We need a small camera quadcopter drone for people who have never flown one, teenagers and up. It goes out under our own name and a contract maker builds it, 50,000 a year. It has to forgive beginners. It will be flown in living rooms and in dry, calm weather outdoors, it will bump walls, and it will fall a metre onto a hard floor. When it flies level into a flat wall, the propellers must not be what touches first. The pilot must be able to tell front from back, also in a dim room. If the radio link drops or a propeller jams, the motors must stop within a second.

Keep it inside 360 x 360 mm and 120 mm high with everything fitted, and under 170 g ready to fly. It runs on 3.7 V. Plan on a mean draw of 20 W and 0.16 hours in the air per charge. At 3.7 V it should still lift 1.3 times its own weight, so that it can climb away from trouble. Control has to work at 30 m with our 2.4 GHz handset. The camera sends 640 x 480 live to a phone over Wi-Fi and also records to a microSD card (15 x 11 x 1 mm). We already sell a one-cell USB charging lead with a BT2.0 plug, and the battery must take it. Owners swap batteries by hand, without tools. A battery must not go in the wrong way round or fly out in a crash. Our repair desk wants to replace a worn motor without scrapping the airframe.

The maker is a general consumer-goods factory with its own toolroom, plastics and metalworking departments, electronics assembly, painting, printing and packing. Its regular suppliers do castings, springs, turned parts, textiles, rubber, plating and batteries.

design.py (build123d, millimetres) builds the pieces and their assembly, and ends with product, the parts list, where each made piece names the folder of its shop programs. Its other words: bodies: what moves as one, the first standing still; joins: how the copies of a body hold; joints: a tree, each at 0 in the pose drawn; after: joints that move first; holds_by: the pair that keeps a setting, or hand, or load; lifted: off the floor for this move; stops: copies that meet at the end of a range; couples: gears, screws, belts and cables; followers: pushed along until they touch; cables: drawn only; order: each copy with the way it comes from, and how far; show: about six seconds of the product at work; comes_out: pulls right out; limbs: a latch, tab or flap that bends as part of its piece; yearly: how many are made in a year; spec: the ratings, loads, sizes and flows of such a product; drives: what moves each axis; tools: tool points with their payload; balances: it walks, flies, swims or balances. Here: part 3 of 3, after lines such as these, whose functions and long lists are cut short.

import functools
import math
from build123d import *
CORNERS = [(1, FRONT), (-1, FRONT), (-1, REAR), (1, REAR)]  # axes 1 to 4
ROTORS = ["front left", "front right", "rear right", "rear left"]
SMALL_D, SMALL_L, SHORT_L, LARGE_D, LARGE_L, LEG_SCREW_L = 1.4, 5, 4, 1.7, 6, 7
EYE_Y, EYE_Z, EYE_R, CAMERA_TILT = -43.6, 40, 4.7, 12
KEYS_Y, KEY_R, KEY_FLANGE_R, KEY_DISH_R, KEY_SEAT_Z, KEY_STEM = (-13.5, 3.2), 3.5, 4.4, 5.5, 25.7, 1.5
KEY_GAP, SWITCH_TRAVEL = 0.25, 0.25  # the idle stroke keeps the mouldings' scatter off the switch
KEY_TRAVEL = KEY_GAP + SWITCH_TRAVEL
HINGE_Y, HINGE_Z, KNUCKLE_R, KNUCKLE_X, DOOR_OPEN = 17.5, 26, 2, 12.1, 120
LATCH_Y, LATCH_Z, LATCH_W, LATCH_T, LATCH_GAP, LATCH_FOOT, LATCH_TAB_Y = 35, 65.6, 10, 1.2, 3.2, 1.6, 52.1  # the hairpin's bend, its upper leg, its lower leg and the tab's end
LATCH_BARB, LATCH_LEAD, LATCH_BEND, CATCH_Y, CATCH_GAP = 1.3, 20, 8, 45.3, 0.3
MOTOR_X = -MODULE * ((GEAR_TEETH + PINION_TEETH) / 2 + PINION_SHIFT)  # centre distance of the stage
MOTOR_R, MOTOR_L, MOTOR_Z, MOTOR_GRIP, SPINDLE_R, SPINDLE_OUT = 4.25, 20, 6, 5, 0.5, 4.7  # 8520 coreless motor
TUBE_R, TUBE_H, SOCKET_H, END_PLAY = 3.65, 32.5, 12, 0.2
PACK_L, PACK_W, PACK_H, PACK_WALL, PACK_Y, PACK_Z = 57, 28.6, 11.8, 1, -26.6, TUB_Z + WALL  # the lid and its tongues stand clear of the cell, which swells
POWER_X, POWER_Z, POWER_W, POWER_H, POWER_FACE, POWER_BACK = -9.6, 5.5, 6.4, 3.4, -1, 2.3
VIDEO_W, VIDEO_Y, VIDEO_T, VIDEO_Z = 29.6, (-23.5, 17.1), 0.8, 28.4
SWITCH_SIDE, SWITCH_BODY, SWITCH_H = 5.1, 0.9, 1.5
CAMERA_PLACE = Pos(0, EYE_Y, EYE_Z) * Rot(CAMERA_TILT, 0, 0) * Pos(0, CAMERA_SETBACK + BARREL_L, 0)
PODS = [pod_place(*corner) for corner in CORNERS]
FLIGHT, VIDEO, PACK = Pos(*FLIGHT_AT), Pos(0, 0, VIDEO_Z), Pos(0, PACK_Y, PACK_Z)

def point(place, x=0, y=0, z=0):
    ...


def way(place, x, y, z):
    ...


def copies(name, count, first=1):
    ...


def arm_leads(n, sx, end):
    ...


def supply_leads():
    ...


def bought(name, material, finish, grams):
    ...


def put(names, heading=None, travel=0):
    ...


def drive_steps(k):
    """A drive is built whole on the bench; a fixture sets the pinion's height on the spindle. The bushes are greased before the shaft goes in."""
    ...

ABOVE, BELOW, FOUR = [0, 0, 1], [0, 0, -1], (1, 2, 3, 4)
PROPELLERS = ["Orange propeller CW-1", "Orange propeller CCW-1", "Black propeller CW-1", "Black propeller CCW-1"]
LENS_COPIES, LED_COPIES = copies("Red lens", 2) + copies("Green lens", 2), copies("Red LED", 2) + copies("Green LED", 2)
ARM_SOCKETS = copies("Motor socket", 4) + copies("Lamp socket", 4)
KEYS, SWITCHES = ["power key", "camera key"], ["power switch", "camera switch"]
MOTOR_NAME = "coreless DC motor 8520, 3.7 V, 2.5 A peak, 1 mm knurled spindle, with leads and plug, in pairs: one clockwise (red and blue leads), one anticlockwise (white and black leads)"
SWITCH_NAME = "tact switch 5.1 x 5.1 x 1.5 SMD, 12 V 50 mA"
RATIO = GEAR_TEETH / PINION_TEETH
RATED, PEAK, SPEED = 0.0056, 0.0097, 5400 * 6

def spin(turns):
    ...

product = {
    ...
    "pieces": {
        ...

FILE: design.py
        "Motor spindle": bought(MOTOR_NAME, "steel", "steel", 0.13),
        "Cell": bought("lithium-polymer pouch cell 3.7 V 1000 mAh 20C with protection circuit and thermistor", "aluminium", "aluminium", 25),
        # BT2.0: the pack is charged outside the aircraft, by any 1S USB charging lead with that plug; the protection circuit reads the thermistor
        "Battery socket": bought("BT2.0 battery connector, female, 2 poles, keyed, gold-plated, 9 A, 15 A for bursts", "plastic", "white plastic", 0.3),
        "Battery plug": bought("BT2.0 battery connector, male, 2 poles, keyed, gold-plated, 9 A, 15 A for bursts, with 20 AWG leads", "plastic", "white plastic", 0.3),
        "Hinge pin": bought("knurled hinge pin 1.5 x 8", "steel", "steel", 0.11),
        "Camera": bought("camera module 640 x 480, 2.8 V 0.1 W, with lens and 24-way flex", "plastic", "#08080c plastic", 0.9),
        "Red LED": {"bought": "LED 3", "finish": "red plastic"},
        "Green LED": {"bought": "LED 3", "finish": "green plastic"},
        "Switch": bought(SWITCH_NAME, "plastic", "steel", 0.06),
        "Switch plunger": bought(SWITCH_NAME, "brass", "brass", 0.02),
        "Motor socket": bought("Molex Pico-EZmate socket, 2 poles, 3 A, with its keyed plug", "plastic", "black plastic", 0.05),
        "Lamp socket": bought("JST SH socket, 2 poles, 1 A, with its keyed plug", "plastic", "white plastic", 0.06),
        "Link socket": bought("JST SH socket, 4 poles, 1 A, with its keyed plug", "plastic", "white plastic", 0.1),
        "Card socket": bought("microSD socket, push-pull, Molex 104031-0811", "steel", "steel", 0.3),
        "Flex socket": bought("FPC socket, 24 poles, 0.5 mm pitch", "plastic", "white plastic", 0.25),
        "Wi-Fi module": bought("Wi-Fi module ESP32-S3-MINI-1U-N4R2, 2 MB PSRAM, 3.3 V 0.6 W", "steel", "steel", 1.1),
        "Video aerial": bought("2.4 GHz aerial, 31 mm tip on 0.8 coax with MHF3 plug", "copper", "white plastic", 0.2),
        "Aerial": bought("insulated wire 0.8 x 31, 2.4 GHz aerial", "copper", "white plastic", 0.05),
        **{f"{name} screw": {"bought": f"TAPPING {SMALL_D}x{SMALL_L}", "finish": "blackened steel"} for name in ("Frame", "Guard")},
        **{f"{name} screw": {"bought": f"TAPPING {SMALL_D}x{SMALL_L}"} for name in ("Carrier", "Propeller", "Board", "Canopy")},
        "Video screw": {"bought": f"TAPPING {SMALL_D}x{SHORT_L}"},
        "Leg screw": {"bought": f"TAPPING {LARGE_D}x{LEG_SCREW_L}"},
        "Chin screw": {"bought": f"TAPPING {LARGE_D}x{LARGE_L}"},
        "Belly screw": {"bought": f"TAPPING {LARGE_D}x{LARGE_L}", "finish": "blackened steel"},
    },
    "bodies": {
        "frame": ["Lower shell-1"],
        **{f"{name} rotor": [f"Main gear-{k}", f"Rotor shaft-{k}", f"Drive sleeve-{k}", PROPELLERS[k - 1], f"Propeller screw-{k}", f"Hub cap-{k}"] for k, name in zip(FOUR, ROTORS)},
        **{f"{name} armature": [f"Motor spindle-{k}", f"Pinion-{k}"] for k, name in zip(FOUR, ROTORS)},
        **{name: [f"Key-{k}"] for k, name in enumerate(KEYS, 1)},
        **{name: [f"Switch plunger-{k}"] for k, name in enumerate(SWITCHES, 1)},
        "door": ["Tail door-1", "Skid-1", *copies("Leg screw", 2, 5)],
        "battery": ["Battery tray-1", "Battery lid-1", "Cell-1", "Battery socket-1"],
    },
    "joins": [
        *[[f"Bush-{k + n}", f"Carrier-{k}", "press"] for k in FOUR for n in (0, 4)],
        *[[f"{a}-{k}", f"{b}-{k}", "press"] for k in FOUR for a, b in (("Motor", "Carrier"), ("Pinion", "Motor spindle"), ("Main gear", "Rotor shaft"), ("Drive sleeve", "Rotor shaft"))],
        *[[f"Hub cap-{k}", PROPELLERS[k - 1], "press"] for k in FOUR],
        *[[pin, "Belly housing-1", "press"] for pin in copies("Hinge pin", 2)],
        *[[part, "Upper shell-1", "glue"] for part in LED_COPIES],
        *[[part, "Lower shell-1", "glue"] for part in ("Battery plug-1", "Video aerial-1")],
        *[[part, "Flight board-1", "solder"] for part in ("Aerial-1", "Link socket-1", *ARM_SOCKETS)],
        *[[part, "Video board-1", "solder"] for part in ("Link socket-2", "Flex socket-1", "Card socket-1", "Wi-Fi module-1", "Switch-1", "Switch-2")],
        ["Camera-1", "Belly housing-1", "glue"],
        ["Sensor foam-1", "Flight board-1", "glue"], ["Sensor cover-1", "Sensor foam-1", "glue"], ["Cell-1", "Battery tray-1", "glue"],  # by adhesive tape
        ["Battery lid-1", "Battery tray-1", "weld"],  # ultrasonic; the energy director is drawn melted down
    ],
    "joints": [
        *[{"name": name, "type": "hinge", "on": "frame", "moves": f"{name} rotor", "at": point(pod, z=TUBE_H / 2), "axis": ABOVE} for name, pod in zip(ROTORS, PODS)],
        *[{"name": f"{name} motor", "type": "hinge", "on": "frame", "moves": f"{name} armature", "at": point(pod, MOTOR_X, 0, MOTOR_Z + MOTOR_L / 2), "axis": ABOVE} for name, pod in zip(ROTORS, PODS)],
        *[{"name": name, "type": "slide", "on": "frame", "moves": name, "at": [0, y, KEY_SEAT_Z], "axis": ABOVE, "range": [0, KEY_TRAVEL]} for name, y in zip(KEYS, KEYS_Y)],
        *[{"name": name, "type": "slide", "on": "frame", "moves": name, "at": [0, y, VIDEO_Z - SWITCH_BODY], "axis": ABOVE, "range": [0, SWITCH_TRAVEL]} for name, y in zip(SWITCHES, KEYS_Y)],
        {"name": "door", "type": "hinge", "on": "frame", "moves": "door", "at": [0, HINGE_Y, HINGE_Z], "axis": [-1, 0, 0], "range": [0, DOOR_OPEN], "after": {"latch": LATCH_BEND}, "holds_by": ["Tail door-1", "Upper shell-1"], "lifted": True},
        {"name": "battery", "type": "slide", "on": "frame", "moves": "battery", "at": point(PACK, 0, PACK_L / 2, PACK_H / 2), "axis": [0, 1, 0], "range": [0, PACK_L], "after": {"latch": LATCH_BEND, "door": 90}, "comes_out": True, "lifted": True},
    ],
    "limbs": [{"name": "latch", "of": "Tail door-1", "box": [[-LATCH_W / 2 - 0.2, LATCH_Y, LATCH_Z - 0.3], [LATCH_W / 2 + 0.2, LATCH_TAB_Y + 0.3, LATCH_Z + LATCH_T + LATCH_BARB + 0.15]],
               "at": [0, LATCH_Y, LATCH_Z + LATCH_T / 2], "axis": [-1, 0, 0], "range": [0, LATCH_BEND]}],
    "stops": [
        *[{"joint": name, "at": 0, "between": [f"Key-{k}", "Belly housing-1"]} for k, name in enumerate(KEYS, 1)],
        *[{"joint": name, "at": SWITCH_TRAVEL, "between": [f"Switch plunger-{k}", f"Switch-{k}"]} for k, name in enumerate(SWITCHES, 1)],
        {"joint": "door", "at": 0, "between": ["Tail door-1", "Upper shell-1"]}, {"joint": "door", "at": DOOR_OPEN, "between": ["Skid-1", "Belly housing-1"]},
    ],
    "followers": [{"joint": name, "between": [f"Switch plunger-{k}", f"Key-{k}"], "toward": -1} for k, name in enumerate(SWITCHES, 1)],
    "couples": [{"follows": f"{name} motor", "drive": name, "ratio": -RATIO, "between": [f"Pinion-{k}", f"Main gear-{k}"]} for k, name in zip(FOUR, ROTORS)],
    "drives": [{"joint": name, "by": [f"Motor-{k}", f"Motor spindle-{k}"], "rated": RATED, "peak": PEAK, "speed": SPEED, "brake": False} for k, name in zip(FOUR, ROTORS)],
    "tools": [{"on": "Camera-1", "at": [0, EYE_Y, EYE_Z], "payload_kg": 0}],
    "balances": True,
    # Rails: VBAT, 3.7 V from the cell through the BT2.0 connector and two 20 AWG leads to the flight board, 4.4 A in a hover, 7.6 A at full throttle and 10 A at most; the cell's protection circuit is its fuse;
    #   3.3 V, 50 mA, from the flight board's regulator, for controller, receiver, gyro and barometer;
    #   VCAM, VBAT switched by Q1 and Q2 on the flight board, 0.4 A, through the link cable to the video board, whose buck-boost converter holds 3.3 V down to a cell of 2.5 V; 2.8 and 1.8 V are made of that.
    # Motors 1 to 4: low-side MOSFETs Q4 to Q7 with 2 A flywheel diodes, two 28 AWG leads through each arm to a plug. No brakes or encoders: the gyro closes the loop.
    #   A blocked motor would draw 8.5 A: the controller reads each one's shunt in every pulse, holds it to 2.5 A, and stops all four if that lasts half a second.
    # Lamps: Q3 and a resistor each, two leads through each arm to a plug. Camera: its flex to the video board.
    # Power key: through the link cable, it wakes the controller. Camera key: an input of the video board's module.
    # Stop: the handset's key, or a lost link, turns Q4 to Q7 off; their gate resistors keep them off without the controller.
    "cables": [lead for n, corner in enumerate(CORNERS) for lead in arm_leads(n, *corner)] + supply_leads(),
    "order": [
        *[step for k in FOUR for step in drive_steps(k)],
        {"group": "flight", "steps": [put("Flight board-1"), put(ARM_SOCKETS, BELOW, 6), put(["Link socket-1", "Aerial-1", "Sensor foam-1"], ABOVE, 8), put("Sensor cover-1", ABOVE, 8)]},
        {"group": "video", "steps": [put("Video board-1"), put(["Link socket-2", "Flex socket-1", "Card socket-1", "Wi-Fi module-1"], ABOVE, 6),
                                     *[put([f"Switch-{k}", f"Switch plunger-{k}"], BELOW, 6) for k in (1, 2)]]},
        # built upside down: the arms' leads are pressed into their keepers, and plugged in on the board's open side
        {"group": "top", "steps": [put("Upper shell-1"), put("Canopy-1", ABOVE, 25), put(copies("Canopy screw", 2), BELOW, 40), put("@flight", BELOW, 35), put(copies("Board screw", 4), BELOW, 25),
                                   *[put(f"@drive {k}", BELOW, 45) for k in FOUR], put(copies("Carrier screw", 8), BELOW, 15), put(LED_COPIES, BELOW, 10)]},
        {"group": "pack", "steps": [put("Battery tray-1"), put(["Cell-1", "Battery socket-1"], ABOVE, 12), put("Battery lid-1", ABOVE, 8)]},
        {"group": "belly", "steps": [put("Belly housing-1"), put(copies("Key", 2), ABOVE, 12), put("@video", ABOVE, 25), put(copies("Video screw", 2), ABOVE, 12), put("Camera-1", way(CAMERA_PLACE, 0, 0, 1), 15)]},
        put("Lower shell-1"), put(LENS_COPIES, ABOVE, 10),
        put("@top", ABOVE, 45), put(copies("Frame screw", 20), BELOW, 15),
        {"put": ["Battery plug-1"], "path": [[0, 0, POWER_H + 1], [0, -20, 0]]},  # it hangs on the flight board's leads, and drops into its cradle through the open nose
        put("Video aerial-1", BELOW, 40), put("@belly", BELOW, 35), put(copies("Belly screw", 2), BELOW, 12),
        put("@pack", [0, 1, 0], 75),
        {"put": ["Tail door-1"], "path": [[0, 0, -2.5], [0, 40, 0]]}, put("Hinge pin-1", [1, 0, 0], 12), put("Hinge pin-2", [-1, 0, 0], 12),
        put("Nose cover-1", BELOW, 40), put(copies("Chin screw", 2), BELOW, 10),
        put([*copies("Leg", 2), "Skid-1"], BELOW, 10), put(copies("Leg screw", 6), BELOW, 32),
        put(copies("Guard", 4), ABOVE, 30), put(copies("Guard screw", 8), ABOVE, 10),
        put(PROPELLERS, ABOVE, 15), put(copies("Propeller screw", 4), ABOVE, 10), put(copies("Hub cap", 4), ABOVE, 6),
    ],
    "show": [
        {"move": {"power key": KEY_TRAVEL}, "seconds": 0.3}, {"move": {"power key": 0}, "light": True, "seconds": 0.3},
        {"move": spin(1), "seconds": 1.4}, {"move": spin(7), "seconds": 4, "steady": True},
    ],
    "spec": {"size": [320, 300, None], "grams": 137, "volts": 3.7, "watts": 20, "run_hours": 0.16},
}
